We've got the contract for the Arctic listening stations. They need an unmanned, battery-driven submarine that swims out under the ice, lays optical fibre on the seabed as it goes, and comes home by itself. Just one vehicle, this year. It has to lay at least 200 km of the customer's cable in one run: 2 mm across, 6.2 kg per km in air, spliced as needed. Total range must be 700 km at 2 m/s, and the depth rating is 1,000 m. The water is at -2 °C. It can't surface in an emergency, so it must hold its own depth and trim while all that cable leaves it, see obstacles ahead, and find its way back to a beacon at the hole.

Everything goes to the camp by small aircraft. The cargo door is 1.8 m wide and 1.6 m high, and no piece may be longer than 3.5 m or heavier than 1.2 tonnes. We put it together there in a heated tent with hand tools and a hoist. The crane on the ice takes 10 tonnes, and the hole is cut for a vehicle no more than 12.5 m long and 2.7 m wide.

On money, I want the build under 2 million dollars without battery, sonars and navigation set. It's a one-off, so watch anything that only pays back over a series. We have our own machining, sheet metal, welding, electronics and a test tank. Our usual suppliers do castings, forgings, extrusions, composites, plastics forming and moulding, foam, heat treatment, X-ray and pressure testing. Tell me early where it's tight.

# The design

**What the mission fixes**

- 1,000 m is 100 bar, or 10 MPa.
- 700 km at 2 m/s takes 97 hours. I estimate 3 kW for propeller and electronics together, so the run needs about 290 kWh.
- 20 km of cable fills 63 litres and weighs 124 kg, but displaces 64 kg of seawater. Each 20 km laid therefore makes the vehicle about 60 kg lighter in the water. Over 220 km that is some 650 kg.

**1. Cable in a flooded bay, in fixed packs**

Keeping the cable dry would need 2.2 m more pressure hull, about 1.2 t of tube, and a seal round a moving fibre. The bay floods instead.

A powered drum would have to speed up and slow down 1,360 kg of cable with the vehicle. I use eleven fixed, glued packs of 20 km, spliced in series and pulled from the inside. Nothing turns. The fibre runs through an acetal funnel and a 76 mm tube that ends about 600 mm behind the propeller and passes its tips with 187 mm to spare.

**2. Replace the weight where it leaves**

Trim tanks at the ends alone would need to take 650 kg. Instead, a 65-litre ring tank surrounds each pack and floods as that pack empties, so weight returns at the same station. Two 189-litre ballast tanks, in bow and tail, start partly full, with an estimated 67 and 84 kg of water, and correct the rest by at least 65 kg each way.

The packs set the body's diameter. A pack of 740 mm, its ring tank, 60 mm of foam and a 5 mm shell make 1,270 mm. Packs stand 200.05 mm apart, so eleven fit between the bay's end plates with about 3.5 mm over.

**3. A pressure hull in short lengths**

A long plain aluminium tube of this size with a 50 mm wall would collapse at 2E/(1-ν²)·(t/D)³, about 110 bar with its mean diameter of 1,220 mm, which is hardly any margin. Five joint rings, each with an inner rib 24 mm wide and 60 mm deep, stand every 620 mm. They also divide the hull into six cylinders that an aircraft can carry. The collapse pressure of the ribbed hull with its joints must still be worked out.

- Wall stress is 10 × 635/50 = 127 MPa, against a yield of about 430 for 7075-T6 forgings. At the joints' screw holes it can rise to about 3 × 127 - 64 = 317 MPa, with 64 MPa lengthwise, so these need a detailed stress sum.
- A steel wall equally stiff against collapse would be 35 mm thick and weigh nearly twice as much. That adds about 1.3 t over the six cylinders and breaks the crane limit.
- Each joint is a spigot with a 7 mm O-ring squeezed 19% and twelve M12 screws.

The domes are A356 castings, machined after heat treatment. Forging two domes would cost more tooling than the budget justifies. The weaker metal asks for a wall of about 72 mm at the connector ports and a wide knuckle. Away from the ports I estimate 98 MPa against a yield of 165.

**4. Energy**

For 290 kWh, lead-acid at about 35 Wh/kg would weigh 8.3 t and take the vehicle past the crane limit. Lithium-ion could match the energy, but I don't want a cell fire in a sealed hull under ice. Silver-zinc gives 20 boxes × 21 V × 860 Ah = 361 kWh in 2,200 kg. Four strings of five boxes give 105 V, one string in each of the front four cylinders. The rear two hold converters, controllers, computer and navigation.

The cells give off hydrogen, so the hull is filled with nitrogen and a getter binds the gas without oxygen.

**5. Propulsion**

Drag at 2 m/s is about 2,050 Pa × 1.27 m² × 0.165 = 430 N. A two-bladed 610 mm propeller at 300 rpm should give 600 N.

The motor gives 15 N m at 3,000 rpm. Through a 10:1 planetary reducer, less losses, that is 143 N m, or 4.5 kW. Paired taper roller bearings take the thrust, so the reducer carries none.

**6. Six planes, one actuator design**

Two foreplanes control depth and roll. Four tail planes in an X control pitch, yaw and roll. Each has a 600 mm chord and a 540 mm span.

- **Load:** at stall, 2,050 Pa × 0.324 m² gives 664 N. If it acts at mid-chord, 150 mm behind the shaft, the plane asks 100 N m.
- **Drive:** 1.25 N m × 160 × 0.65 efficiency = 130 N m continuous.
- **Shaft:** 40 mm stainless, with about 40 MPa of bending at the cross-bolt hole.

The cans are filled with oil 0.4 bar above the sea, so their walls stay thin and the seals hold almost nothing. The driver boards therefore lie in oil at full sea pressure and may have no hollow components.

**7. Skins: plastic where only water passes, metal where the crane pulls**

The fairings flood, so pressure is equal on both faces. Formed or rolled 5 mm ASA sheet does this with less labour than laminating. It shrinks in the cold, by about 0.07 mm per metre and °C more than the aluminium frames. The longest tail shells have screw rows 973 mm apart, which gives about 0.75 mm at each row between 20 and -2 °C. Rubber well nuts there give way to it.

The payload bay lies between the two lifting lugs and carries 36 kN m. Its shell is rolled 5052 aluminium. Stress is 36 × 10⁶/(π × 632² × 5) = 5.7 MPa, and about 7 MPa across the row of bolt pockets. Screwed seam strips join its halves into one tube.

**8. Joints for cold hands**

The nose is held by a two-piece V-band with two bolts. Its leads have 500 mm of slack, so it can wait 400 mm off the hull while they are plugged. Payload bay and tail meet on 20 M12 bolts reached through outside pockets.

**Making one of it**

- Hull cylinders and rings: 7075 ring forgings, turned.
- Domes, propeller and tank halves: cast in A356. One pattern serves all 22 ring-tank halves. Tank halves are bevelled, welded right through, X-rayed, heat-treated, then machined on treads, bosses and ports.
- Skirts, frames, actuator and drive housings: turned and milled 6061. The housings are hard anodised.
- Decks, shelves, trays and rack ends: cut from 6061 plate.
- Rails and seam strips: constant 6063 sections.
- Plane and propeller shafts: turned 316 stainless.
- Planes: two formed ASA skins bonded to ABS ribs and a foam core.
- Battery boxes: flat ABS panels, solvent-welded.
- Foam: hard syntactic grade of 350 kg/m³. A soft foam would crush at depth.
- Bought: cells, packs, motors, reducers, bearings, seals, pumps, valves, connectors, sonars, navigation and electronics cases.

**Cables and hoses**

Battery leads run aft under the crown with touch-proof plugs at both ends. Wet cables leave through both domes. In the payload bay the tail's cables lie low in two channels of the foam liner, clear of the fibre, and the lead to the ring tanks' fill valves runs along the top. Compensators in nose, sensor section and tail feed the oil hoses.

**Putting it together on the ice**

1. Pressure-test hull and tanks before shipping.
2. Load each cylinder's rack while it is open. Close the front cylinder with its dome, then join rings and cylinders one by one behind it, leading the harness aft.
3. Close the aft end with the second dome and prove the seals. Both domes come with their skirts screwed on. The proof is made by drawing the hull down through the vacuum port.
4. Plug and clamp the nose, then add sensor section, lower bay shell and tail.
5. Lower in the packs with their tanks, aft one first, splicing each to the last. Close the bay.
6. Fit mast, planes and propeller, then trim in water.

For service, the top bay shell unscrews to change packs, and a small hatch opens the tail.

**Check against the brief**

- **200 km of cable:** met for capacity, 220 km. The pull from the packs through funnel and tube is to be tested.
- **700 km at 2 m/s:** estimated 860 km. To be tested, as drag and electronics load are estimates. The cells must also give 290/361 = 80% of their capacity in the cold, which their maker has to confirm.
- **1,000 m:** to be tested. Tanks reach an estimated 107 MPa. The tightest place worked out so far is the edge of the connector ports in the domes, at about 124 MPa against a yield of 165. It would yield at 100 × 165/124 = 133 bar, so a proof test at 125 bar leaves only 6% and this edge must be watched in it. Before the domes are cast, its stress must be computed in detail, and the pad thickened if the 6% doesn't hold. With a wall of 54 mm it would have 160 MPa and yield at 103 bar, too low for any proof test. The thicker wall adds 39 kg to the two domes, so the bow carries no trim lead.
- **Holding depth and trim:** provided for, to be tested in water.
- **Obstacles and homing:** a 20-beam sonar and a homing receiver are fitted, to be tested.
- **12.5 m by 2.7 m:** met, 11.2 m over the exit tube and under 2.37 m over the foreplanes.
- **10 t crane:** not shown yet. The budget is 8,600 kg, but my present sum with syntactic foam is 8,970 kg, or 9,121 kg with the ballast tanks' water. That leaves under a tenth on an estimate, so weight must come out, with the foam that floats it, and every piece be weighed before shipping. On recovery the flooded sections must drain as it leaves the water, or their water takes it over 10 t. That is to be tested. The frames would hold the water back, so nose and tail have eight 80 mm openings underneath. The space ahead of the motor bulkhead holds at most 690 litres and has two of them, which empty it in about 2 × 0.69/(0.6 × 0.0101 × 4.7) = 48 s. The payload bay holds more: emptied packs alone leave 11 × π × 0.37² × 0.192 = 0.91 m³, and its draining time is still to be calculated. A 15 t load cell goes to the camp with the vehicle and hangs in the hook. The lift halts at 9.5 t until enough water has run out.
- **Cargo door and length:** met with planes and mast off. The widest piece is the nose, about 1,625 mm over its plane shafts. The tallest is the ring with the lifting lug, about 1,405 mm. The longest is the tail, about 2,970 mm.
- **1.2 t a piece:** met on estimate. A loaded battery cylinder is the heaviest, at about 900 kg.
- **-2 °C:** well nuts take up the tail shells' shrinkage. To be tested. The nose shells are screwed straight into metal and shrink about 0.28 mm at each of two rows, so they need well nuts too.
- **2 million dollars:** not costed. Suppliers' prices and our own hours must be summed before release. Cast domes and tanks, sheet fairings and one actuator design serve it.

Points that stay open:

- The weight acts only 22 mm under the lift. Full propeller torque would heel the vehicle 143/(8,970 × 9.81 × 0.022) rad, about 4°, so the planes must hold roll.
- The planes have no brake or mechanical stop. Their ±25° is a controller limit. Stops aren't in the model yet and must be added. A fault could swing one into somebody, so the enable plug, which cuts the power to all drives, must be out whenever anyone is within reach of planes or propeller, on recovery too. It is pulled through a window amidships, well away from both.
- Eleven packs and their tanks share about 3.5 mm of free length, so the tanks must be machined after welding.

design.py (build123d, millimetres) builds the pieces and their assembly, and ends with product, the parts list, where each made piece names the folder of its shop programs. Its other words: bodies: what moves as one, the first standing still; joins: how the copies of a body hold; joints: a tree, each at 0 in the pose drawn; couples: gears, screws, belts and cables; cables: drawn only; order: each copy with the way it comes from, and how far; show: about six seconds of the product at work; stands: false if it is held, hung or bolted down; yearly: how many are made in a year; spec: the ratings, loads, sizes and flows of such a product; drives: what moves each axis; tools: tool points with their payload; balances: it walks, flies, swims or balances. Part 1 of 5:

FILE: design.py
"""A battery-driven submarine that lays optical fibre under ice.

Hull coordinates: z is the station, aft from the nose tip; x is up; y is to port; angles run from the top toward port.
"""
import functools
import math
from collections import namedtuple

from build123d import *


# ---- Skin
RADIUS = 635
LENGTH = 10700
AXIS_HEIGHT = 799  # the lower tail planes reach the floor
SHELL = 5
SEAM = 1  # each shell stops this far short of its joint
EDGE_BREAK = 0.3  # on open metal edges of pieces that are too large to tumble
SEAT = SHELL + 0.05  # a frame's rim lies this far under the skin
NOSE_LENGTH = 1330  # half axis of the nose's ellipse
NOSE_STEP, TAIL_STEP = 1.5, 1  # degrees from one cone to the next along the big double curves
CAP_JOINT, NOSE_JOINT, BAY_FRONT, BAY_BACK, TAIL_JOINT, CONE_JOINT, CONE_END = 150, 1400, 5980, 8260, 8960, 9960, 10520
TAIL_BOW = 4600  # radius of the tail's side line
CONE_END_R = 62
SHELL_SCREWS = [22.5 + 45 * k for k in range(8)]

# ---- Pressure hull for 100 bar: 127 MPa round the wall, 75 on shoulder and tip of a spigot together
HULL_WALL = 50
CYLINDER_LENGTH, RING_WIDTH, CYLINDERS = 500, 120, 6
SPIGOT_R, SPIGOT_BORE_R, SPIGOT_LENGTH, SPIGOT_PLAY = 615, 585, 55, 0.15
SPIGOT_STEP, SPIGOT_STEP_AT, TIP_PLAY = 2, 30, 0.05  # the step lets the O-ring pass the screw holes untouched
SPIGOT_SCREW_AT, SPIGOT_TAPPED, SPIGOT_SCREWS = 20, 20, [15 + 30 * k for k in range(12)]
HULL_CORD, HULL_GROOVE_AT, HULL_GROOVE_WIDTH, HULL_GROOVE_DEPTH = 7, 37, 8.5, 5.5
LEAD_IN = 2
RIB_HALF, RIB_BORE_R = 12, 525
DOME_HEIGHT, DOME_SPHERE, DOME_WALL, DOME_FLANGE, DOME_FOOT_R = 450, 700, 72, 40, 605  # the wall thins from the crown, where it is fed, to the rim
DOME_BORE_R, DOME_KNUCKLE, DOME_HOLLOW = 582, 350, 720  # with its edge bending the dome has 98 MPa at most away from the ports, against a yield of 165
DOME_PAD_R, DOME_PAD_FOOT_R, PAD_TOP = 110, 135, 445  # 51 MPa through the pad and 62 at its face, and twice that at a port's edge
FRONT_SKIRT, AFT_SKIRT, SKIRT_BORE_R, SKIRT_PILOT, SKIRT_TAPPED = 250, 180, 614, 40, 24
PLUG_CIRCLE_R, PLUGS, PLUG_THREAD, POWER_THREAD, PLUG_TAPPED = 90, 8, 20, 32, 22
BAND_HALF, BAND_LEG, BAND_R, BAND_LEG_R, BAND_GAP = 30, 12, 638, 625, 0.6  # BAND_GAP in degrees at each end
BAND_WEDGE, BAND_LIFT = 15, 2  # degrees of the flanks, and the gap under the web; with friction, 6 kN in the band keep the nose shut against 13 kN m, and it asks 2.3
BAND_LUG, BAND_LUG_AT, BAND_SPACER = (32, 40, 40), 30, (25, 13)
GUSSET_LENGTH, GUSSET_THICK, GUSSET_TOE = 175, 8, 4
JOINT_RING_LENGTH, JOINT_RING_BORE_R, JOINT_PILOT = 60, 540, 10
SENSOR_PILOT_BORE_R, SENSOR_RING_SCREWS = 590, [7.5 + 15 * k for k in range(24)]  # the aft joint has 74 kN m in a crane's snatch of 2 g: 10 kN on a screw that shears at 40
DOWEL, DOWEL_R = (8, 20), 622  # clocks the nose and the sensor section
NOSE_STAND_OFF = 400  # the nose waits so far ahead of its joint while its leads are plugged to the dome
LUG_BASE, LUG_EAR, LUG_EYE, LUG_EYE_AT, LUG_CROWN_R = (240, 80, 15), 15, 40, 70, 50  # for 54 kN, which its six screws bear 5.6 times
LUG_SCREWS, LUG_HOLLOW = (38, 25), 1.2
ANODE_AT = 80  # from the dome's flange
HULL_PITCH = CYLINDER_LENGTH + RING_WIDTH
HULL_FRONT = NOSE_JOINT + FRONT_SKIRT + DOME_FLANGE
HULL_BACK = HULL_FRONT + CYLINDERS * HULL_PITCH - RING_WIDTH
SENSOR_JOINT = HULL_BACK + DOME_FLANGE + AFT_SKIRT

# ---- Racks and battery
SHELF_TOPS, SHELF_THICK, SHELF_LENGTH, SHELF_HALF, WIDE_SHELF_HALF = (-440, -48), 12, 500, 360, 480
SHELF_END_HALF, SHELF_WINDOW, SHELF_WINDOW_R, SHELF_WINDOW_Y = 320, (400, 100), 30, 75  # the narrow ends enter a dome's spigot
RACK_END_THICK, RACK_SCREWS_Y, RACK_HALF = 8, (-260, -60, 60, 260), 300
RACK_UNIT_AT, RACK_WINDOW_Y, RACK_WINDOW_WIDE, RACK_WINDOWS = -170, 150, 220, ((-345, 130), (-170, 120))  # middle and height of each pair of windows
RACK_WEB_THICK, RACK_WEB_SCREWS, RACK_WEB_HOLE, RACK_WEB_NOTCH = 12, (-140, 0, 140), 170, (60, 40)  # it braces a battery rack for 3 g fore and aft
STRINGS = 4  # of five boxes, each string in a bay of its own
BOX, BOX_WALL, BOX_PITCH, WIDE_PITCH, BOX_BOLT_AT, LID_THICK = (456, 316, 356), 4, 330, 320, 238, 6
BOX_FOOT_THICK, BOX_FOOT_PLAY = 6, 1
HOLD_DOWN, HOLD_DOWN_BAR, BOLT_SLEEVE = 380, (496, 30, 8), (16, 10)
CELL_ROWS, CELL_HEIGHT, TERMINAL_AT, TERMINAL_D = (7, 2), 332, (-190, 75), 16  # 45 l for 18 kWh and 110 kg: 400 Wh and 2.4 kg a litre
RAIL_LENGTH, RAIL_SCREW_AT, RAIL_ANGLE, RAIL_FOOT, RAIL_BOLT_AT, RAIL_BOLT_Y = 380, 140, 151.5, 17, 170, 335
TRAY = (496, 300, 10)
BREAKER_PITCH, TERMINAL_PITCH, FUSE_PITCH, OUTLET_PITCH, OUTLET_HIGH = 36, 14, 22, 45, 15

# ---- Frames of the flooded sections
FRAME_THICK, FRAME_BORE_R, JOINT_BOLT_R, RIM_LAND = 30, 520, 590, 9
JOINT_BOLTS = [15 * k for k in range(24) if k % 6]
BEAM, BEAM_R, BEAM_ANGLES, BEAM_SCREW_Y = (40, 80), 555, (0, 142.5, -142.5), 26
TAIL_BEAM_DEEP = 60  # 58 MPa under the rear lug
PIN, PIN_ANGLES = (20, 60), (90, 270)  # one at each end of a tail beam takes its shear, and two guide each bolted joint
WEB, WEB_ANGLES = (20, 160), (90, 270)  # they take the rear lug's shear forward
CABLE_HOLE, GROMMET_WALL, CABLE_R, CABLE_ANGLES = 50, 2, 585, (127.5, -127.5)  # under the bay's opening; the power cable's plug of 40 passes every grommet
DECK_THICK, DECK_R, DECK_SCREW_R, DECK_SCREWS = 10, 552, 538, [30 + 60 * k for k in range(6)]
CAP_RING_AT, CAP_RING_THICK, CAP_RING_BORE_R, SONAR_PLATE_R, SONAR_SCREW_R = 130, 50, 215, 280, 250
NOSE_FRAME_AT, TANK_FRAME_AT, NOSE_DECK_R = 980, 8574, 565
TAIL_FRAME_THICK, TAIL_FRAME_BORE_R, TAIL_DECK_R, TAIL_DECK_SCREW_R = 50, 485, 528, 508
CONE_RING_BORE_R, CONE_SCREW_R, CONE_POCKET = 250, 275, 26
POST_D, NOSE_POST = 30, 178
WELL_NUT, WELL_HOLE, TAIL_ROW_AT = (6, 12.8, 11), (12.5, 16), 14  # thread, outside and length; its rubber gives as the tail's shells shrink, 0.7 a row in water at -2 C
FOOT, FOOT_SCREW = 6, 14  # thickness of a bought unit's foot, and length of its screws

# ---- The payload bay's shell carries 28 kN of shear and 36 kN m when the vehicle hangs
BAY_SCREWS = [3.75 + 7.5 * k for k in range(48)]
STRIP_THICK, STRIP_ANGLE, SEAM_SCREW_ANGLE, SEAM_SCREWS = 12, 6.2, 1.6, 12
SEAM_HOLE = 7  # ISO 273 coarse for M6, as a seam's row is nearly 2 m long

# ---- Openings in the shells
POCKET = (100, 44)  # each half of a bolt pocket at the tail joint
WINDOW, WINDOW_AT, WINDOW_ANGLES = (190, 200), 5690, (59, 121, 239, 301)
VENT, VENTS_AT = 45, (6550, 7150, 7750)
DRAIN, NOSE_DRAINS, NOSE_DRAIN_ANGLE, TAIL_DRAINS, FIN_DRAINS = 80, (870, 1180), 82, (8660, 8790), (9050, 9150)  # a pair for each space that the frames close off below
DOPPLER_WINDOW, DOPPLER_AT = 220, 5825
SHAFT_HOLE = 56
TAIL_LUG_AT, TRANSPONDER_AT, TRANSPONDER_STEM = 8430, 8730, 40
HATCH_AT, HATCH_ANGLE, HATCH_D, HATCH_HOLE, HATCH_SCREW_R, HATCH_BOW, HATCH_THICK = 9620, 14, 170, 83, 70, 470, 3
INSERT = (5, 6, 6)  # thread, hole and length of the hatch's heat-set inserts
MAST_AT, MAST_FOOT, MAST_PIVOT, MAST_RISE, MAST_D, MAST_LENGTH, MAST_LEAD = 5630, (100, 60, 120), 100, 3.5, 84, 930, 10

# ---- Ballast and payload
BALLAST_R, BALLAST_BORE_R, BALLAST_WALL = 345, 165, 22  # 189 litres
BALLAST_SKEW = 7  # the wall is thickest round the hole, where 100 bar stress it most: 107 MPa, and 102 in the seams
WELD_BEVEL, WELD_LAND = 30, 2  # each tank's seams are V's of 60 degrees, welded right through from outside and X-rayed; the weld that fills them is left out
TANK_LUG, BALLAST_BOLT_R = (38, 40, 40), 551
BALLAST_PORT_ANGLES, BALLAST_BOSS_D, BALLAST_BOSS_TOP = (13, 193), 44, 192
PACKS, PACK_WIDTH, PACK_BORE_R, PACK_R, PACK_PLATE_THICK = 11, 192, 120, 370, 8  # 20 km fill 85% of a pack
PACK_SHELL, PACK_GLUE, PACK_FLANGE, PACK_FLANGE_R = 4, 0.2, 6, 432
BAY_BORE_R, TANK_PLAY = 570, 1
TANK_BORE_R, TANK_SECTION_R, TANK_WALL, TANK_SKEW = 380, 94, 10.5, 1  # 65 litres; 107 MPa at 100 bar, and 105 in the seams
TANK_TREAD, TANK_PORT_AT, TANK_FLAT = 36, 20, 0.5
TANK_BOSS_D, TANK_BOSS_R, TANK_BOSS_TOP, TANK_BOSS_ANGLES = 36, 412, 97, (30, 150, 210, 330)
TANK_EAR, TANK_EYE = (40, 44, 10), 16
LINER_AT, LINER_LENGTH, LOWER_STAVE = 50, 2120, 16
TOP_CHANNEL, KEEL_SLOT = 5, 1.4  # degrees to each side
FUNNEL_R, FUNNEL_LENGTH, FUNNEL_MOUTH_R, FUNNEL_LIP_R, FUNNEL_FLANGE, FUNNEL_SOCKET, FUNNEL_SCREW_R = 145, 200, 110, 30, 10, 30, 130
TUBE_D, TUBE_WALL, TUBE_BEND_R, TUBE_ANGLE = 76, 4, 310, 30
TUBE_KNEE, TUBE_JOINT, TUBE_OFFSET, TUBE_END = 9120, 380, 530, 11200
FAIRLEAD_LENGTH, FAIRLEAD_COLLAR, FAIRLEAD_LIP_R = 40, 6, 10  # at both ends of the exit tube
SADDLES_AT, SADDLE_SCREW_Y, BRACKET_THICK, BRACKET_SCREWS_Y = (330, 430, 560), 62, 20, (130, 170, 210, 250)
SADDLE_RING, SADDLE_PLAY, SADDLE_SLIT, SADDLE_EAR, PINCH_AT = 12, 0.3, 3, (68, 32), 57  # each holds 250 N m, against the exit tube's 8

# ---- Floats, which make it level and neutral with both ballast tanks partly full
FLOAT_DRAFT, FLOAT_GAP = 3, 5  # the mould's halves shut on each other along the flat sides
CORE_D, CORE_DRAFT, CORE_PITCH, CORE_WALL = 16, 0.6, 100, 25  # blind holes keep the foam under 120 thick
BOW_FLOAT_ENDS, BOW_RECESS_AT, BOW_RECESS_R = (200, 740), 490, (290, 385)
NOSE_FLOAT_CHORD, NOSE_FLOAT_ENDS = 102, (1264, 1405)  # stations between which it follows the dome
TAIL_FLOAT_CHORD, TAIL_FLOAT_AT = 92, 9600
FUNNEL_FLOAT_BORE_R, FUNNEL_FLOAT_CHORD = 150, 55  # the gap between the two lies over the tail tank's front ports

# ---- Planes
CHORD, SPAN, SHAFT_BEHIND_NOSE, PLANE_SKIN = 600, 540, 150, 5
FOIL_ARCS = ((22, 48), (130, 28), (460, 14))  # radius and degrees, from the leading edge to the thickest place
TRAILING_HALF = 5.3
FOREPLANE_AT, FOREPLANE_POSE, TAILPLANE_AT, TAILPLANE_LEAN, TRAVEL = 1210, 25, 9270, 13, 25
TAILPLANE_ANGLES = (45, 135, 225, 315)
MOUNT_DEPTH, MOUNT, MOUNT_SCREW_Y = 70, (25, 200), 65  # the actuator's seat under the skin
ROOT_GAP, RIB_THICK, TIP_THICK, SOCKET_D, SOCKET_LENGTH, CROSS_BOLT_AT = 9, 20, 10, 64, 180, 55
ROOT = MOUNT_DEPTH + ROOT_GAP

# ---- Plane actuator, with z = 0 on its seat and +z toward the plane
FIT, GRIP = 0.05, 0.015  # play of a spigot and interference of a bearing's seats (k6 and N7), on the diameter
CUP_GRIP, CUP_PILOT_PLAY = 0.09, 0.2  # a taper bearing's cup in aluminium, and a pilot that enters the same bore
CORD, GROOVE_WIDTH, GROOVE_DEPTH = 2.5, 3.4, 1.9  # a size named RING is an O-ring's bore
CAN_D, CAN_FLANGE_D, CAN_FLANGE, CAN_BOLT_R, CAN_TOP, CAN_SPLIT = 144, 186, 12, 83, 20, -88
TAPER = (45, 85, 20.75)  # roller bearing 30209
TAPER_BACKS = (-21, -1)
SHAFT_D, SHAFT_END, SHAFT_FLANGE_D, NUT_THICK = 40, 250, 56, 10
SEAL, SEAL_GAP, SEAL_VENT = (40, 62, 7), 4, 3  # the inner seal holds the oil's 0.4 bar; the gap to the outer one, a wiper, is open to the sea
SEAL_CAP_D, SEAL_CAP_FLANGE, SEAL_CAP_TOP, SEAL_CAP_SCREW_R, SEAL_CAP_RING = 120, 12, 54, 53, 90
WAVE_D, WAVE_WIDTH, WAVE_SCREW_R, WAVE_CUP_D, WAVE_DEPTH, WAVE_HUB, WAVE_BORE, WAVE_SHAFT = 110, 14, 50, 80.7, 23.8, 6.2, 26, 14
WAVE_BOSS, WAVE_BOSS_SCREW_R, WAVE_RATIO = 6.8, 20, 160
CUP_FACE = -56
FRICTION_SHIM = (26.2, 52, 0.2)  # with its friction of 0.5 the flexspline's screws hold 720 N m
SPLINE_FACE = CUP_FACE - WAVE_DEPTH
MOTOR_CAN_D, MOTOR_CAN_FLANGE, MOTOR_CAN_SCREW_R, MOTOR_CAN_RING, MOTOR_CAN_END = 110, 22, 66, 115, -170
Motor = namedtuple("Motor", "d stack over gap_d bore slots poles")
PLANE_MOTOR, STATOR_SEAT = Motor(70, 18, 5, 51, 40, 18, 20), -123
FRONT_BEARING, FRONT_BEARING_AT = (17, 35, 10), -115
REAR_BEARING, SHIELD_AT, SHIELD_D, SHIELD_THICK = (15, 32, 9), -152, 80, 14
Washer = namedtuple("Washer", "bore d thick high")
REAR_WASHER, DRIVE_WASHER, SLIDE = Washer(26.4, 31.6, 0.4, 1.6), Washer(43.5, 51.6, 0.6, 2.4), 0.02  # each presses on a bearing whose outer ring slides (H7)
END_CAP_END, END_CAP_WALL, END_CAP_BORE, END_CAP_SCREW_R, END_CAP_RING, OIL_PORT_R = -228, 12, 72, 50, 84, 28
ROD_D, ROD_SEAT = 4, 12
MAGNET_D, MAGNET_THICK, MAGNET_GAP = 6, 3, 2.5  # the angle sensor, 1.2 high, stands in this gap to the board, and gets 54 to 63 mT of the 35 to 70 that it needs
DRIVER_D, DRIVER_SCREW_R, DRIVER_INLET, STANDOFF, BOARD_THICK = 68, 29, 17, 8, 1.6
LONG_STANDOFF = 25  # fingers reach the plugs under the driver board
LEAD_R, LEAD_HOLE = 26, 16  # the motor's two plugs pass through the end shield
MONITOR, MONITOR_HOLES, MONITOR_PLUGS_Y = (120, 80), (54, 34), 33

# ---- Propeller drive, with z = 0 on the motor bulkhead's aft face
DRIVE_MOTOR, DRIVE_STATOR_SEAT, DRIVE_BEARING, DRIVE_BEARINGS_AT = Motor(150, 50, 12, 116, 98, 24, 28), -12, (25, 52, 15), (-95, 8)
DRIVE_D, DRIVE_FRONT, DRIVE_FLANGE_D, DRIVE_FLANGE, DRIVE_BOLT_R, DRIVE_SCREW_R, DRIVE_COVER, DRIVE_RING = 180, -100, 240, 15, 108, 84, 16, 155
GEAR_D, GEAR_FRONT, GEAR_BACK, GEAR_PILOT_D, GEAR_PILOT, GEAR_RING, GEAR_RATIO, GEAR_INPUT_D = 190, 30, 170, 130, 4, 138, 10, 24
THRUST_SEAT, STERN_D, STERN_BORE, STERN_END, STERN_BEARING, STERN_BEARING_AT, STERN_SEAL = 236, 96, 60, 554, (40, 68, 15), 517, (40, 72, 7)
SHIM, SHOULDER_GAP = 1, 1.5  # the shim is peeled until the thrust bearings have no play; they alone locate the shaft, whose shoulder stands clear of the reducer
HUB_AT, HUB_LENGTH, HUB_BARREL, HUB_D, HUB_BORE, PROP_THREAD = 565, 125, 103, (104, 76), 35, 24
PROP_D, PROP_PITCH, BLADE_AT, BLADE_EDGE = 610, 550, 58, 3
BLADE = ((30, 84, 34), (55, 104, 30), (80, 128, 26), (105, 150, 22), (130, 168, 19), (155, 181, 16), (180, 187, 14), (205, 184, 12),
         (230, 171, 10), (255, 146, 8), (275, 116, 7), (290, 83, 6), (300, 49, 5), (PROP_D / 2, 16, 4))  # radius, chord, thickness
Key = namedtuple("Key", "wide high long sunk")  # DIN 6885 A
WAVE_KEY, INPUT_KEY, OUTPUT_KEY, HUB_KEY = Key(5, 5, 16, 3), Key(8, 7, 32, 4), Key(12, 8, 50, 5), Key(10, 8, 80, 5)
WAVE_KEY_AT, INPUT_KEY_AT, OUTPUT_KEY_AT, HUB_KEY_AT = -90, 54, 137, 625

# ---- ISO metric screws: pitch, clearance hole, cap head, key
Thread = namedtuple("Thread", "pitch clear head key")
METRIC = {3: Thread(0.5, 3.4, 5.5, 2.5), 4: Thread(0.7, 4.5, 7, 3), 5: Thread(0.8, 5.5, 8.5, 4), 6: Thread(1, 6.6, 10, 5),
          8: Thread(1.25, 9, 13, 6), 10: Thread(1.5, 11, 16, 8), 12: Thread(1.75, 13.5, 18, 10)}
SUNK_HEAD, SUNK_BY = 2.24, 0.1  # ISO 10642 head over thread; how far it lies under the face
PORT_THREAD, PORT_PITCH = 16, 1.5
UP = (Align.CENTER, Align.CENTER, Align.MIN)
DOWN = (Align.CENTER, Align.CENTER, Align.MAX)
FLIP = Rot(180, 0, 0)


# ================================================================ Places and features

def sin(angle):
    return math.sin(math.radians(angle))


def cos(angle):
    return math.cos(math.radians(angle))


def tan(angle):
    return math.tan(math.radians(angle))


def spaced(count, first=0):
    return [first + 360 * k / count for k in range(count)]


def circle(r, angles, z=0, down=False):
    """Places on a bolt circle, facing +z, or -z."""
    return [Rot(0, 0, a) * Pos(r, 0, z) * (FLIP if down else Pos()) for a in angles]


def corners(x, y, z=0):
    return [Pos(i * x, j * y, z) for i in (-1, 1) for j in (-1, 1)]


def radial(r, angle, z=0, lean=0):
    """A place that faces away from the axis, leaning aft; its x points forward."""
    return Rot(0, 0, angle) * Pos(r, 0, z) * Rot(0, 90 - lean, 0)


def sunk(places, depth):
    return [p * Pos(0, 0, -depth) for p in places]


def within(frame, places):
    return [frame * p for p in places]


def arc(centre, r, start, end, steps):
    return [(centre[0] + r * cos(a), centre[1] + r * sin(a)) for a in (start + (end - start) * k / steps for k in range(steps + 1))]


@functools.cache
def side_line(depth):
    """Radius and station along the whole vehicle, so deep under the skin."""
    points = []
    for k in range(1, round(90 / NOSE_STEP) + 1):
        slope = 90 - k * NOSE_STEP
        norm = math.hypot(NOSE_LENGTH * sin(slope), RADIUS * cos(slope))
        points.append((RADIUS ** 2 * cos(slope) / norm - depth * cos(slope), NOSE_LENGTH - NOSE_LENGTH ** 2 * sin(slope) / norm + depth * sin(slope)))
    start = BAY_BACK + FRAME_THICK
    last = math.degrees(math.asin((CONE_JOINT - start) / TAIL_BOW))
    steps = round(last / TAIL_STEP)
    points += arc((RADIUS - TAIL_BOW, start), TAIL_BOW - depth, 0, last, steps)[:-1]
    joint_r = RADIUS - TAIL_BOW * (1 - cos(last))
    taper = (joint_r - CONE_END_R) / (CONE_END - CONE_JOINT)
    return points + [(joint_r - depth / cos(last), CONE_JOINT), (joint_r - taper * (LENGTH - 100 - CONE_JOINT) - depth * math.hypot(1, taper), LENGTH - 100)]


def facet(station, depth=0):
    line = side_line(depth)
    return next((a, b) for a, b in zip(line, line[1:]) if b[1] > station)


def skin_r(station, depth=0):
    a, b = facet(station, depth)
    return a[0] + (b[0] - a[0]) * (station - a[1]) / (b[1] - a[1])


def skin(start, end, depth=0, origin=0):
    """The side line between two stations, measured from the station origin."""
    inner = [p for p in side_line(depth) if start + 1 < p[1] < end - 1]
    return [(r, z - origin) for r, z in [(skin_r(start, depth), start), *inner, (skin_r(end, depth), end)]]


def on_skin(station, angles, origin=0):
    a, b = facet(station)
    return [radial(skin_r(station), angle, station - origin, math.degrees(math.atan2(a[0] - b[0], b[1] - a[1]))) for angle in angles]


Bore = namedtuple("Bore", "place d depth through thread pitch tapped sink counter reamed")
Cut = namedtuple("Cut", "place length width corner depth")
Groove = namedtuple("Groove", "r z down")
features = []  # of the piece in hand, for its programs


def piece(make):
    """Builds a piece once, and keeps the list of its features with it."""
    @functools.cache
    @functools.wraps(make)
    def built():
        features.clear()
        part = make()
        built.features = list(features)
        return part
    return built


def drill(places, d, depth, through=True, thread=0, pitch=0, tapped=0, sink=0, counter=None, reamed=False):
    """Holes that enter at the places and run along their -z."""
    mouth = [((thread or d) / 2, 2)]
    if sink:
        mouth = [(sink / 2 + 2, 2), (d / 2, (d - sink) / 2)]
    if counter:
        mouth = [(counter[0] / 2, 2), (counter[0] / 2, -counter[1]), (d / 2, -counter[1])]
    runout = [(thread / 2, -tapped), (d / 2, -tapped)] * (0 < tapped < depth)
    if through:
        floor = runout + [((d if runout else thread or d) / 2, -depth - 1), (0, -depth - 1)]
    else:
        floor = runout + [(d / 2, -depth), (0, -depth - d / 2 / tan(59))]
    cutter = Solid.revolve(Face(Wire.make_polygon([(r, 0, z) for r, z in [(0, 2), *mouth, *floor]])), 360, Axis.Z)
    add([cutter.moved(p) for p in places], mode=Mode.SUBTRACT)
    features.extend(Bore(p, d, depth, through, thread, pitch, tapped, sink, counter, reamed) for p in places)


def clear(places, size, thick, left=None):
    """Clearance holes; with left, counterbored until so much is left under the head."""
    drill(places, METRIC[size].clear, thick, counter=left and (METRIC[size].head + 2, thick - left))


def countersink(places, size, thick, hole=None):
    drill(places, hole or METRIC[size].clear, thick, sink=SUNK_HEAD * size + 2 * SUNK_BY)


def tap(places, size, depth, through=False, pitch=None):
    pitch = pitch or METRIC[size].pitch
    drill(places, round((size - pitch) * 20 + 0.01) / 20, depth if through else depth + 2.5 * pitch, through, size, pitch, depth)


def window(places, length, width, corner, depth):
    """Routed openings, each centred on its place, from depth above it to depth below."""
    with BuildSketch(mode=Mode.PRIVATE) as outline:
        if length == width == 2 * corner:
            Circle(corner)
        elif width == 2 * corner:
            SlotOverall(length, width)
        else:
            RectangleRounded(length, width, corner)
    cutter = Solid.extrude(outline.sketch.face().moved(Pos(0, 0, -depth)), (0, 0, 2 * depth))
    add([cutter.moved(p) for p in places], mode=Mode.SUBTRACT)
    features.extend(Cut(p, length, width, corner, depth) for p in places)


def opening(places, d, depth):
    window(places, d, d, d / 2, depth)


def keyseat(key, shaft_d, z):
    window([radial(shaft_d / 2, 90, z)], key.long, key.wide, key.wide / 2, key.sunk)


def ring_groove(bore, z, down=False):
    """A face groove for an O-ring of 2.5 cord, squeezed 24%."""
    r, z0 = (bore + CORD) / 2, z if down else z - GROOVE_DEPTH
    add(swept([(r - GROOVE_WIDTH / 2, z0), (r + GROOVE_WIDTH / 2, z0), (r + GROOVE_WIDTH / 2, z0 + GROOVE_DEPTH), (r - GROOVE_WIDTH / 2, z0 + GROOVE_DEPTH)]), mode=Mode.SUBTRACT)
    features.append(Groove(r, z, down))


def swept(points, start=0, angle=360):
    """The solid that a section of radii and heights sweeps about z."""
    return Solid.revolve(Face(Wire.make_polygon([(r * cos(start), r * sin(start), z) for r, z in points])), angle, Axis.Z)


def stepped(start, *steps):
    """One side of a turned section, from steps of diameter and the height at which it ends."""
    points = []
    for d, end in steps:
        points += [(d / 2, start), (d / 2, end)]
        start = end
    return points


def section(points, edge=0):
    """A section of radii and heights, drawn counter-clockwise; edge chamfers its square outside corners."""
    drawn = []
    for before, (r, z), after in zip([points[-1], *points], points, [*points[1:], points[0]]):
        a, b = Vector(before) - Vector(r, z), Vector(after) - Vector(r, z)
        if edge and r and min(a.length, b.length) > 2.2 * edge and a.normalized().cross(b.normalized()).Z < -0.999:
            drawn += [(r + v.X * edge / v.length, z + v.Y * edge / v.length) for v in (a, b)]
        else:
            drawn.append((r, z))
    features.append(drawn)
    with BuildSketch(Plane.XZ, mode=Mode.PRIVATE) as sketch:
        Polygon(*drawn, align=None)
    return sketch.sketch


def turned(outside, inside=None, edge=0.5):
    """Revolves what lies between two sides, both listed from low to high."""
    inside = inside or [(0, outside[0][1]), (0, outside[-1][1])]
    revolve(section(outside + inside[::-1], edge), Axis.Z)


def plate(sketch, thick):
    """Extrudes an outline that is cut from sheet."""
    features.append(sketch.sketch_local.face())
    extrude(sketch.sketch, thick, dir=(0, 0, 1))


# ================================================================ Pressure hull

SPIGOT_OUT = SPIGOT_R - SPIGOT_PLAY
GROOVE_R = SPIGOT_OUT - HULL_GROOVE_DEPTH
RIM_R = RADIUS - SEAT


def spigot():
    """From the shoulder at 0 to the tip, with the O-ring's groove beyond the screws."""
    far = HULL_GROOVE_AT + HULL_GROOVE_WIDTH
    root = SPIGOT_OUT + SPIGOT_STEP
    return [(root, 0), (root, SPIGOT_STEP_AT), (SPIGOT_OUT, SPIGOT_STEP_AT), (SPIGOT_OUT, HULL_GROOVE_AT), (GROOVE_R, HULL_GROOVE_AT), (GROOVE_R, far), (SPIGOT_OUT, far),
            (SPIGOT_OUT, SPIGOT_LENGTH - LEAD_IN), (SPIGOT_OUT - LEAD_IN, SPIGOT_LENGTH)]


def flank(r):
    """How far from the nose's joint the band bears on the lip."""
    return BAND_HALF - BAND_LEG - (r - BAND_LEG_R) * tan(BAND_WEDGE)


def band_lip():
    """From the nose's joint at 0 along the lip and the groove that takes the band's leg."""
    floor = BAND_LEG_R - BAND_LIFT
    return [(RIM_R, 0), (RIM_R, flank(RIM_R)), (floor, flank(floor)), (floor, BAND_HALF + 0.5)]


def hull_screws(r, z):
    return [radial(r, a, z) for a in SPIGOT_SCREWS]


def rail_screws(r):
    return [radial(r, side * RAIL_ANGLE, z) * FLIP for side in (1, -1) for z in (-RAIL_SCREW_AT, RAIL_SCREW_AT)]


def lug_screws(z=0):
    return [Pos(i * LUG_SCREWS[0], j * LUG_SCREWS[1], z) for i in (-1, 0, 1) for j in (-1, 1)]


def anode_screws(z=0):
    return corners(*LUG_SCREWS, z)[::3]


def on_crown(places):
    """Takes places on a flat foot down to the round hull under them."""
    return [p * Pos(0, 0, math.sqrt(RADIUS ** 2 - p.position.Y ** 2) - RADIUS) for p in places]


SEAT_DEPTH, MOUTH_DEPTH, MOUTH_R = SPIGOT_LENGTH + TIP_PLAY, SPIGOT_STEP_AT + 1, SPIGOT_R + SPIGOT_STEP


@piece
def make_hull_cylinder():
    half = CYLINDER_LENGTH / 2
    floor, step, wide = half - SEAT_DEPTH, half - MOUTH_DEPTH, MOUTH_R
    mouth = [(RADIUS - HULL_WALL, floor), (SPIGOT_R, floor), (SPIGOT_R, step - SPIGOT_STEP), (wide, step), (wide, half - 1), (wide + 1, half)]
    with BuildPart() as part:
        turned([(RADIUS, -half), (RADIUS, half)], [(r, -z) for r, z in mouth[::-1]] + mouth, 0)
        countersink(hull_screws(RADIUS, half - SPIGOT_SCREW_AT) + hull_screws(RADIUS, SPIGOT_SCREW_AT - half), 12, RADIUS - wide)
        tap(rail_screws(RADIUS - HULL_WALL), 10, 21)
    return part.part


def hull_ring(lug):
    half = RING_WIDTH / 2
    outside = [(RADIUS, half)] + [(r, half + z) for r, z in spigot()]
    inside = [(RIB_BORE_R, RIB_HALF), (SPIGOT_BORE_R, RIB_HALF), (SPIGOT_BORE_R, half + SPIGOT_LENGTH)]
    with BuildPart() as part:
        turned(*([(r, -z) for r, z in side[::-1]] + side for side in (outside, inside)), 0)
        tap([p for side in (1, -1) for p in hull_screws(SPIGOT_OUT + SPIGOT_STEP, side * (half + SPIGOT_SCREW_AT))], 12, SPIGOT_TAPPED)
        if lug:
            tap(within(radial(RADIUS, 0), on_crown(lug_screws())), 12, 26)
    return part.part


@piece
def make_hull_ring():
    return hull_ring(False)


@piece
def make_lug_ring():
    return hull_ring(True)


def dome_arc(r, start_r, end_r, centre=DOME_HEIGHT - DOME_SPHERE):
    return arc((0, centre), r, *(math.degrees(math.acos(v / r)) for v in (start_r, end_r)), 12)


def dome_sides():
    """The outside from the spigot's tip to the pad, and the inside; spigot, rim, pilot and pad are machined."""
    outside = [(r, -z) for r, z in spigot()[::-1]] + [(RADIUS, 0), (RADIUS, DOME_FLANGE), (SPIGOT_OUT, DOME_FLANGE), (SPIGOT_OUT, PILOT_TOP)]
    outside += dome_arc(DOME_SPHERE, DOME_FOOT_R, DOME_PAD_FOOT_R) + [(DOME_PAD_R, PAD_TOP), (0, PAD_TOP)]
    centre, knuckle_r = DOME_HEIGHT - DOME_WALL - DOME_HOLLOW, DOME_BORE_R - DOME_KNUCKLE
    turn = math.degrees(math.acos(knuckle_r / (DOME_HOLLOW - DOME_KNUCKLE)))
    knuckle = arc((knuckle_r, centre + knuckle_r * tan(turn)), DOME_KNUCKLE, 0, turn, 7)
    inside = [(DOME_BORE_R, -SPIGOT_LENGTH), *knuckle[1:-1], *dome_arc(DOME_HOLLOW, knuckle[-1][0], POWER_THREAD, centre)]
    return outside, inside + [(0, inside[-1][1])]


PILOT_TOP, SKIRT_SCREW_AT = DOME_FLANGE + SKIRT_PILOT, DOME_FLANGE + SKIRT_PILOT / 2
PAD_UNDER = max(z for r, z in dome_sides()[1] if r > PLUG_CIRCLE_R + PLUG_THREAD / 2)
dome_plugs, power_plug = circle(PLUG_CIRCLE_R, spaced(PLUGS), PAD_TOP), Pos(0, 0, PAD_TOP)


@piece
def make_dome():
    with BuildPart() as part:
        turned(*dome_sides(), 0)
        tap(hull_screws(SPIGOT_OUT + SPIGOT_STEP, -SPIGOT_SCREW_AT), 12, SPIGOT_TAPPED)
        tap(hull_screws(SPIGOT_OUT, SKIRT_SCREW_AT), 12, SKIRT_TAPPED)
        for places, size in ((dome_plugs, PLUG_THREAD), ([power_plug], POWER_THREAD)):
            drill(places, size - PORT_PITCH, PAD_TOP - PAD_UNDER, True, size, PORT_PITCH, PLUG_TAPPED)
    return part.part


dowel_place = Pos(DOWEL_R, 0, 0) * FLIP
SKIRT_SEAT, NOSE_SEAT = SKIRT_PILOT + 10, JOINT_PILOT + 2  # how deep a skirt is bored for a screwed pilot, and for the nose's


def sensor_ring_screws(r, z):
    return [radial(r, a, z) for a in SENSOR_RING_SCREWS]


def skirt(length, clamped):
    """Screwed onto a dome's pilot; z = 0 at its free end, to which the nose is clamped or the sensor section screwed."""
    end = band_lip() + [(RADIUS, band_lip()[-1][1])] if clamped else [(RADIUS - EDGE_BREAK, 0), (RADIUS, EDGE_BREAK)]
    bore = stepped(LEAD_IN, (2 * SPIGOT_R, NOSE_SEAT if clamped else SKIRT_SEAT), (2 * SKIRT_BORE_R, length - SKIRT_SEAT), (2 * SPIGOT_R, length - LEAD_IN))
    with BuildPart() as part:
        turned(end + [(RADIUS, length)], [(SPIGOT_R + LEAD_IN, 0), *bore, (SPIGOT_R + LEAD_IN, length)], 0)
        if not clamped:
            countersink(sensor_ring_screws(RADIUS, SKIRT_PILOT / 2), 12, RADIUS - SPIGOT_R)
        countersink(hull_screws(RADIUS, length - SKIRT_PILOT / 2), 12, RADIUS - SPIGOT_R)
        tap(within(radial(RADIUS, 180, length - ANODE_AT), on_crown(anode_screws())), 12, RADIUS - SKIRT_BORE_R + 1, True)
        drill([dowel_place], DOWEL[0], DOWEL[1] / 2 + 1, False, reamed=True)
    return part.part


@piece
def make_front_skirt():
    return skirt(FRONT_SKIRT, True)


@piece
def make_aft_skirt():
    return skirt(AFT_SKIRT, False)


def band_section():
    leg = [(r, flank(r)) for r in (BAND_LEG_R, RIM_R + BAND_LIFT)]
    return [(BAND_LEG_R, -BAND_HALF), (BAND_R, -BAND_HALF), (BAND_R, BAND_HALF), (BAND_LEG_R, BAND_HALF), *leg, *[(r, -z) for r, z in leg[::-1]]]


@piece
def make_band():
    with BuildPart() as part:
        add(swept(band_section(), BAND_GAP, 180 - 2 * BAND_GAP))
    return part.part


BAND_LUG_Y = BAND_LUG_AT + BAND_LUG[1] / 2
BAND_LUG_SLOPE = math.degrees(math.asin(BAND_LUG_Y / BAND_R))
BAND_BOLT_AT = 18


@piece
def make_band_lug():
    high, long, wide = BAND_LUG
    drop = long / 2 * tan(BAND_LUG_SLOPE)
    with BuildPart() as part:
        with BuildSketch():
            Polygon((drop, -long / 2), (high, -long / 2), (high, long / 2), (-drop, long / 2), align=None)
        extrude(amount=wide / 2, both=True)
        clear([Pos(BAND_BOLT_AT, long / 2, 0) * Rot(-90, 0, 0)], 12, long)
    return part.part


@piece
def make_band_gusset():
    """One on each side of a lug leads the bolt's pull into the band; x and y are the band's."""
    heel, toe = (Vector(math.sqrt(BAND_R ** 2 - y ** 2), y) for y in (BAND_LUG_AT, BAND_LUG_AT + GUSSET_LENGTH))
    top = BAND_R * cos(BAND_LUG_SLOPE) + BAND_LUG[0]
    with BuildPart() as part:
        with BuildSketch(mode=Mode.PRIVATE) as outline:
            with BuildLine():
                Polyline(heel, (top, BAND_LUG_AT), (top, BAND_LUG_AT + BAND_LUG[1]), toe + toe.normalized() * GUSSET_TOE, toe)
                RadiusArc(toe, heel, BAND_R)
            make_face()
        plate(outline, GUSSET_THICK)
    return part.part


@piece
def make_band_spacer():
    """The bolt comes tight on it, so that the lugs can't tip; it is cut to length with the band drawn up."""
    with BuildPart() as part:
        with BuildSketch():
            Circle(BAND_SPACER[0] / 2)
            Circle(BAND_SPACER[1] / 2, mode=Mode.SUBTRACT)
        extrude(amount=2 * BAND_LUG_AT)
    return part.part


def lug_base(hollow):
    with BuildPart() as part:
        with BuildSketch(mode=Mode.PRIVATE) as outline:
            RectangleRounded(LUG_BASE[0] + 20, LUG_BASE[1], 20)
        plate(outline, LUG_BASE[2])
        if hollow:
            with Locations((0, 0, hollow - RADIUS)):
                Cylinder(RADIUS, 2 * LUG_BASE[0], rotation=(0, 90, 0), mode=Mode.SUBTRACT)
        countersink(lug_screws(LUG_BASE[2]), 12, LUG_BASE[2])
    return part.part


@piece
def make_lug_base():
    return lug_base(0)


@piece
def make_hull_lug_base():
    """Its underside fits the round hull."""
    return lug_base(LUG_HOLLOW)


@piece
def make_lug_ear():
    half, shoulder = LUG_BASE[0] / 2, 45
    top = [(side * LUG_CROWN_R * cos(shoulder), LUG_EYE_AT + LUG_CROWN_R * sin(shoulder)) for side in (1, -1)]
    with BuildPart() as part:
        with BuildSketch(mode=Mode.PRIVATE) as outline:
            with BuildLine():
                Polyline(top[1], (-half, 5), (-half, 0), (half, 0), (half, 5), top[0])
                RadiusArc(top[0], top[1], -LUG_CROWN_R)
            make_face()
            with Locations((0, LUG_EYE_AT)):
                Circle(LUG_EYE / 2, mode=Mode.SUBTRACT)
        plate(outline, LUG_EAR)
    return part.part


# ================================================================ Racks and battery

FLOOR_UNDER = SHELF_TOPS[0] - SHELF_THICK
RAIL_FACE_R = RADIUS - HULL_WALL - RAIL_FOOT
TIERS = ((-BOX_PITCH / 2, BOX_PITCH / 2), (-WIDE_PITCH, 0, WIDE_PITCH))  # box places across the floor and the wide shelf
box_bolts = [Pos(x, 0, 0) for x in (-BOX_BOLT_AT, BOX_BOLT_AT)]
box_feet = [Pos(0, y, 0) for y in (-SHELF_WINDOW_Y, SHELF_WINDOW_Y)]
floor_bolts = corners(RAIL_BOLT_AT, RAIL_BOLT_Y)
RACK_WEB_HIGH = SHELF_TOPS[1] - SHELF_TOPS[0] - SHELF_THICK
BAR_AT = BOX[2] + LID_THICK


def rack_web_screws(wide):
    """In the floor's underside, or in the wide shelf's top."""
    return [Pos(x, 0, SHELF_THICK * wide) * (Pos() if wide else FLIP) for x in RACK_WEB_SCREWS]


def rail_outline():
    bore_r = RADIUS - HULL_WALL - 0.1
    top = math.degrees(math.acos((FLOOR_UNDER - 3) / bore_r))
    back = arc((0, 0), bore_r, top, RAIL_ANGLE + 3, 16)
    foot = [(RAIL_FACE_R / cos(3) * cos(a), RAIL_FACE_R / cos(3) * sin(a)) for a in (RAIL_ANGLE + 3, RAIL_ANGLE - 3)]
    return [(FLOOR_UNDER, RAIL_BOLT_Y - 18), (FLOOR_UNDER, back[0][1]), *back, *foot]


@piece
def make_rail():
    with BuildPart() as part:
        with BuildSketch():
            Polygon(*rail_outline(), align=None)
        extrude(amount=RAIL_LENGTH / 2, both=True)
        clear(rail_screws(RAIL_FACE_R)[:2], 10, RAIL_FOOT)
        tap(within(radial(FLOOR_UNDER, 0), floor_bolts[1::2]), 8, 16)
    return part.part


def shelf(wide):
    tier = TIERS[wide]
    with BuildPart() as part:
        with BuildSketch(mode=Mode.PRIVATE) as outline:
            Rectangle(SHELF_LENGTH, 2 * (WIDE_SHELF_HALF if wide else SHELF_END_HALF))
            Rectangle(RAIL_LENGTH, 2 * SHELF_HALF)
            with Locations(*[Pos(0, y, 0) * p for y in tier for p in box_feet]):
                RectangleRounded(*SHELF_WINDOW, SHELF_WINDOW_R, mode=Mode.SUBTRACT)
        plate(outline, SHELF_THICK)
        tap([Pos(0, y, SHELF_THICK) * p for y in tier for p in box_bolts], 8, SHELF_THICK, True)
        tap([Pos(0, y, SHELF_THICK / 2) * radial(SHELF_LENGTH / 2, a) for y in RACK_SCREWS_Y for a in (0, 180)], 6, 14)
        countersink(rack_web_screws(wide), 6, SHELF_THICK)
        if not wide:
            clear(sunk(floor_bolts, -SHELF_THICK), 8, SHELF_THICK)
    return part.part


@piece
def make_shelf():
    return shelf(False)


@piece
def make_wide_shelf():
    return shelf(True)


@piece
def make_rack_web():
    """Stands between the two shelves, either way round; the link of the floor's boxes crosses it in a notch."""
    half = RACK_WEB_HIGH / 2
    with BuildPart() as part:
        with BuildSketch(mode=Mode.PRIVATE) as outline:
            Rectangle(SHELF_LENGTH, RACK_WEB_HIGH)
            with GridLocations(SHELF_LENGTH / 2 - 30, 1, 2, 1):
                Circle(RACK_WEB_HOLE / 2, mode=Mode.SUBTRACT)
            with Locations(*[(side * TERMINAL_AT[0], half) for side in (-1, 1)]):
                RectangleRounded(RACK_WEB_NOTCH[0], 2 * RACK_WEB_NOTCH[1], 20, mode=Mode.SUBTRACT)
        plate(outline, RACK_WEB_THICK)
        tap([Pos(x, 0, RACK_WEB_THICK / 2) * radial(half, a) for x in RACK_WEB_SCREWS for a in (90, 270)], 6, 15)
    return part.part


rack_screws = [[Pos(top - SHELF_THICK / 2, y, RACK_END_THICK) for y in RACK_SCREWS_Y] for top in SHELF_TOPS]
Foot = namedtuple("Foot", "x y")  # half the distances between a bought unit's four screws
INERTIAL_FOOT, rack_unit_place = Foot(85, 125), Pos(RACK_UNIT_AT, 0, 0)


@piece
def make_rack_end():
    low, high = FLOOR_UNDER - 8, SHELF_TOPS[1] + 15
    with BuildPart() as part:
        with BuildSketch(mode=Mode.PRIVATE) as outline:
            with Locations(((low + high) / 2, 0)):
                RectangleRounded(high - low, 2 * RACK_HALF, 12)
            for x, tall in RACK_WINDOWS:
                with Locations((x, -RACK_WINDOW_Y), (x, RACK_WINDOW_Y)):
                    RectangleRounded(tall, RACK_WINDOW_WIDE, 30, mode=Mode.SUBTRACT)
        plate(outline, RACK_END_THICK)
        clear([p for row in rack_screws for p in row], 6, RACK_END_THICK)
        tap(within(rack_unit_place, corners(*INERTIAL_FOOT, RACK_END_THICK)), 8, RACK_END_THICK, True)
    return part.part


def panel(length, width):
    with BuildPart() as part:
        with BuildSketch(mode=Mode.PRIVATE) as outline:
            Rectangle(length, width)
        plate(outline, BOX_WALL)
    return part.part


@piece
def make_box_floor():
    return panel(*BOX[:2])


@piece
def make_box_foot():
    """Two under each floor drop into the shelf's windows, and take the 3.5 kN of 3 g off the bolts."""
    with BuildPart() as part:
        with BuildSketch(mode=Mode.PRIVATE) as outline:
            RectangleRounded(*(size - BOX_FOOT_PLAY for size in SHELF_WINDOW), SHELF_WINDOW_R)
        plate(outline, BOX_FOOT_THICK)
    return part.part


@piece
def make_box_side():
    return panel(BOX[0], BOX[2] - BOX_WALL)


@piece
def make_box_end():
    return panel(BOX[2] - BOX_WALL, BOX[1] - 2 * BOX_WALL)


@piece
def make_battery_lid():
    with BuildPart() as part:
        with BuildSketch(mode=Mode.PRIVATE) as outline:
            RectangleRounded(TRAY[0], BOX[1], 12)
            for bolt in box_bolts:  # open slots for the sleeves
                SlotCenterPoint((math.copysign(TRAY[0] / 2, bolt.position.X), 0), (bolt.position.X, 0), BOLT_SLEEVE[0] + 1, mode=Mode.SUBTRACT)
            with Locations(*[(TERMINAL_AT[0], side * TERMINAL_AT[1]) for side in (-1, 1)]):  # the two sockets
                Circle(11, mode=Mode.SUBTRACT)
        plate(outline, LID_THICK)
    return part.part


@piece
def make_bolt_sleeve():
    """Stands between shelf and bar, so that the hold-down bolt comes tight on metal alone: 12 kN give 98 MPa."""
    with BuildPart() as part:
        with BuildSketch():
            Circle(BOLT_SLEEVE[0] / 2)
            Circle(BOLT_SLEEVE[1] / 2, mode=Mode.SUBTRACT)
        extrude(amount=BAR_AT)
    return part.part


@piece
def make_hold_down_bar():
    """Lies across the lid, and keeps the box down by its two end walls."""
    with BuildPart() as part:
        Box(*HOLD_DOWN_BAR, align=UP)
        clear(sunk(box_bolts, -HOLD_DOWN_BAR[2]), 8, HOLD_DOWN_BAR[2])
    return part.part


# Each table gives, for a bought unit, its foot and where it stands.
SWITCH_FOOT, FUSE_FOOT, CAGE_FOOT, STRIP_FOOT, GAS_FOOT, ROW_FOOT = Foot(30, 40), Foot(15, 55), Foot(135, 135), Foot(165, 25), Foot(15, 40), Foot(15, 105)
POWER_TRAY = [(name, foot, Pos(x, y, 0)) for x in (-165, -55, 55, 165) for name, foot, y in (("Contactor", SWITCH_FOOT, -75), ("Battery fuse", FUSE_FOOT, 70))]
CONTROL_TRAY = [("Breaker row", STRIP_FOOT, Pos(0, -105, 0)), ("Terminal row", STRIP_FOOT, Pos(0, 105, 0)), ("Hydrogen sensor", GAS_FOOT, Pos(195, 0, 0)),
                ("Contactor", SWITCH_FOOT, Pos(26, 0, 0)), ("Contactor", SWITCH_FOOT, Pos(112, 0, 0)), ("Insulation monitor", SWITCH_FOOT, Pos(-186, 0, 0))]
COMPUTER_TRAY = [("Computer", CAGE_FOOT, Pos(0, 0, 0)), *[("Fuse row", ROW_FOOT, Pos(x, 0, 0)) for x in (-192, 192)]]
monitor_place = Pos(-80, 0, 0)


def unit_screws(foot, place, z=0):
    """Large feet take four screws, small ones two."""
    places = within(place, corners(*foot, z))
    return places if min(foot) > 50 else places[::3]


def unit_holes(table, thick):
    tap([p for name, foot, place in table for p in unit_screws(foot, place, thick)], 8, thick, True)


def tray(table, board=False):
    with BuildPart() as part:
        with BuildSketch(mode=Mode.PRIVATE) as outline:
            RectangleRounded(*TRAY[:2], 12)
            with Locations(*[p.position for p in box_bolts]):
                Circle(METRIC[8].clear / 2, mode=Mode.SUBTRACT)
        plate(outline, TRAY[2])
        unit_holes(table, TRAY[2])
        if board:
            tap(within(monitor_place, corners(*MONITOR_HOLES, TRAY[2])), 3, TRAY[2], True)
    return part.part


@piece
def make_power_tray():
    return tray(POWER_TRAY)


@piece
def make_control_tray():
    return tray(CONTROL_TRAY, True)


@piece
def make_computer_tray():
    return tray(COMPUTER_TRAY)

@piece
def make_monitor_board():
    """Leak probes, watchdog and the output that holds the contactors in."""
    with BuildPart() as part:
        Box(*MONITOR, BOARD_THICK, align=UP)
        with Locations(*corners(*MONITOR_HOLES)):
            Hole(1.6)
    return part.part


# ================================================================ Frames, beams and decks

def beam_screws(z, down=False):
    return [Rot(0, 0, a) * Pos(BEAM_R + BEAM[0] / 2, y, z) * (FLIP if down else Pos()) for a in BEAM_ANGLES for y in (-BEAM_SCREW_Y, BEAM_SCREW_Y)]


def mount_screws(r, angles, z, down=False):
    return [Rot(0, 0, a) * Pos(r, y, z) * (FLIP if down else Pos()) for a in angles for y in (-MOUNT_SCREW_Y, MOUNT_SCREW_Y)]


def beam_pins(z, down=False):
    return circle(BEAM_R + BEAM[0] / 2, BEAM_ANGLES, z, down)


def rim_holes(station, origin, angles=SHELL_SCREWS):
    tap(sunk(on_skin(station, angles, origin), SEAT), 6, 13)


def well_holes(places):
    """The places lie on the skin."""
    drill(sunk(places, SEAT), *WELL_HOLE, False)


def ring_frame(start, thick, bore_r):
    """Its rim follows the skin, but for a straight land at the large end."""
    if skin_r(start) > skin_r(start + thick):
        rim = skin(start + RIM_LAND, start + thick, SEAT, start)
        rim = [(rim[0][0], 0), *rim]
    else:
        rim = skin(start, start + thick - RIM_LAND, SEAT, start)
        rim = [*rim, (rim[-1][0], thick)]
    turned(rim, [(bore_r, 0), (bore_r, thick)], 0)


UNDER_HEAD = 15  # what a counterbore leaves under the head of a beam's screw
FORE_MOUNT_R = skin_r(FOREPLANE_AT) - MOUNT_DEPTH - MOUNT[0] / 2
JOINT_SCREW_AT = 46


def tail_mount_r(station):
    """The middle of a tail mount's thickness."""
    return skin_r(TAILPLANE_AT) + (TAILPLANE_AT - station) * tan(TAILPLANE_LEAN) - (MOUNT_DEPTH + MOUNT[0] / 2) / cos(TAILPLANE_LEAN)


@piece
def make_joint_ring():
    """The end of the nose; z = 0 at the clamped joint."""
    lip = band_lip()
    with BuildPart() as part:
        turned([(SPIGOT_OUT - LEAD_IN, -JOINT_PILOT), (SPIGOT_OUT, LEAD_IN - JOINT_PILOT), (SPIGOT_OUT, 0), *lip, (RIM_R, lip[-1][1]), (RIM_R, JOINT_RING_LENGTH)],
               [(JOINT_RING_BORE_R, -JOINT_PILOT), (JOINT_RING_BORE_R, JOINT_RING_LENGTH)], 0)
        clear(beam_screws(-JOINT_PILOT, True) + mount_screws(FORE_MOUNT_R, (90, 270), -JOINT_PILOT, True), 10, JOINT_RING_LENGTH + JOINT_PILOT)
        tap([radial(RIM_R, a, JOINT_SCREW_AT) for a in SHELL_SCREWS], 6, 13)
        drill([dowel_place], DOWEL[0] + 0.1, DOWEL[1] / 2 + 1, False)
    return part.part


@piece
def make_sensor_ring():
    """The front of the sensor section; z = 0 on the shoulder of its pilot, which is screwed into the aft skirt."""
    with BuildPart() as part:
        turned([(SPIGOT_OUT - LEAD_IN, -SKIRT_PILOT), *stepped(LEAD_IN - SKIRT_PILOT, (2 * SPIGOT_OUT, 0), (2 * RIM_R, JOINT_RING_LENGTH))],
               stepped(-SKIRT_PILOT, (2 * SENSOR_PILOT_BORE_R, -JOINT_PILOT), (2 * JOINT_RING_BORE_R, JOINT_RING_LENGTH)), 0)
        tap(sensor_ring_screws(SPIGOT_OUT, -SKIRT_PILOT / 2), 12, SPIGOT_R - SENSOR_PILOT_BORE_R, True)
        clear(beam_screws(-JOINT_PILOT, True), 10, JOINT_RING_LENGTH + JOINT_PILOT)
        tap([radial(RIM_R, a, JOINT_SCREW_AT) for a in SHELL_SCREWS], 6, 13)
        drill([dowel_place], DOWEL[0] + 0.1, DOWEL[1] / 2 + 1, False)
    return part.part


cable_ways, guide_pins = circle(CABLE_R, CABLE_ANGLES), circle(JOINT_BOLT_R, PIN_ANGLES, 0, True)
web_screws = functools.partial(mount_screws, BEAM_R + BEAM[0] / 2, WEB_ANGLES)


def end_frame(tapped):
    """z = 0 is the face that meets the next section's frame."""
    with BuildPart() as part:
        turned([(RIM_R, 0), (RIM_R, FRAME_THICK)], [(FRAME_BORE_R, 0), (FRAME_BORE_R, FRAME_THICK)], 0)
        opening(sunk(cable_ways, -FRAME_THICK / 2), CABLE_HOLE, FRAME_THICK / 2)
        bolts = circle(JOINT_BOLT_R, JOINT_BOLTS, 0, True)
        if tapped:
            clear(beam_screws(0, True) + web_screws(0, True), 10, FRAME_THICK, UNDER_HEAD)
            tap(bolts, 12, FRAME_THICK, True)
            drill(beam_pins(0, True) + guide_pins, PIN[0], FRAME_THICK, reamed=True)
            well_holes([radial(RADIUS, a, FRAME_THICK / 2) for a in SHELL_SCREWS])
        else:
            clear(bolts, 12, FRAME_THICK)
            drill(guide_pins, PIN[0] + 0.2, FRAME_THICK)
            tap([radial(RIM_R, a, FRAME_THICK / 2) for a in BAY_SCREWS], 6, 13)
        tap(circle(DECK_SCREW_R, DECK_SCREWS, 0, True), 8, FRAME_THICK, True)
    return part.part


@piece
def make_bay_frame():
    return end_frame(False)


@piece
def make_tapped_frame():
    return end_frame(True)


@piece
def make_cap_ring():
    with BuildPart() as part:
        ring_frame(CAP_RING_AT, CAP_RING_THICK, CAP_RING_BORE_R)
        rim_holes(CAP_JOINT - 12, CAP_RING_AT, spaced(8))
        rim_holes(CAP_JOINT + 10, CAP_RING_AT)
        tap(circle(SONAR_SCREW_R, spaced(4), CAP_RING_THICK), 8, 14)
    return part.part


BALLAST_OUT = BALLAST_R + BALLAST_BORE_R + BALLAST_WALL
ballast_bolts = functools.partial(circle, BALLAST_BOLT_R, SHELL_SCREWS)


@piece
def make_nose_frame():
    with BuildPart() as part:
        ring_frame(NOSE_FRAME_AT, FRAME_THICK, BALLAST_OUT + 3)
        clear(beam_screws(0, True) + mount_screws(FORE_MOUNT_R, (90, 270), 0, True), 10, FRAME_THICK, UNDER_HEAD)
        clear(ballast_bolts(0, True), 10, FRAME_THICK)
        rim_holes(NOSE_FRAME_AT + FRAME_THICK / 2 - 1, NOSE_FRAME_AT)
    return part.part


@piece
def make_tank_frame():
    with BuildPart() as part:
        ring_frame(TANK_FRAME_AT, FRAME_THICK, BALLAST_OUT + 3)
        opening(sunk(cable_ways, -FRAME_THICK / 2), CABLE_HOLE, FRAME_THICK / 2)
        clear(beam_screws(FRAME_THICK) + web_screws(FRAME_THICK), 10, FRAME_THICK, UNDER_HEAD)
        drill(beam_pins(FRAME_THICK), PIN[0], FRAME_THICK, reamed=True)
        clear(ballast_bolts(FRAME_THICK), 10, FRAME_THICK)
    return part.part


TAIL_FRAME_AT = TAIL_JOINT - TAIL_FRAME_THICK / 2
BULKHEAD_AT = CONE_JOINT - FRAME_THICK
MID_SHELL_ANGLE = TAILPLANE_ANGLES[0]  # the two halves of the middle tail part on the other planes' shafts
TAIL_ROWS = ((BAY_BACK + FRAME_THICK / 2, SHELL_SCREWS), (TAIL_JOINT - TAIL_ROW_AT, SHELL_SCREWS))  # station and angles of the shells' screws
MID_ROWS = ((TAIL_JOINT + TAIL_ROW_AT, spaced(12)), (BULKHEAD_AT + 17, spaced(4)))


@piece
def make_tail_frame():
    with BuildPart() as part:
        ring_frame(TAIL_FRAME_AT, TAIL_FRAME_THICK, TAIL_FRAME_BORE_R)
        clear(mount_screws(tail_mount_r(TAIL_FRAME_AT + TAIL_FRAME_THICK), TAILPLANE_ANGLES, 0, True), 10, TAIL_FRAME_THICK, UNDER_HEAD)
        clear(ballast_bolts(0, True), 10, TAIL_FRAME_THICK)
        tap(circle(TAIL_DECK_SCREW_R, spaced(4), 0, True), 8, 14)
        well_holes(on_skin(*TAIL_ROWS[1], TAIL_FRAME_AT) + on_skin(*MID_ROWS[0], TAIL_FRAME_AT))
    return part.part


SADDLE_R = TUBE_D / 2 + SADDLE_RING
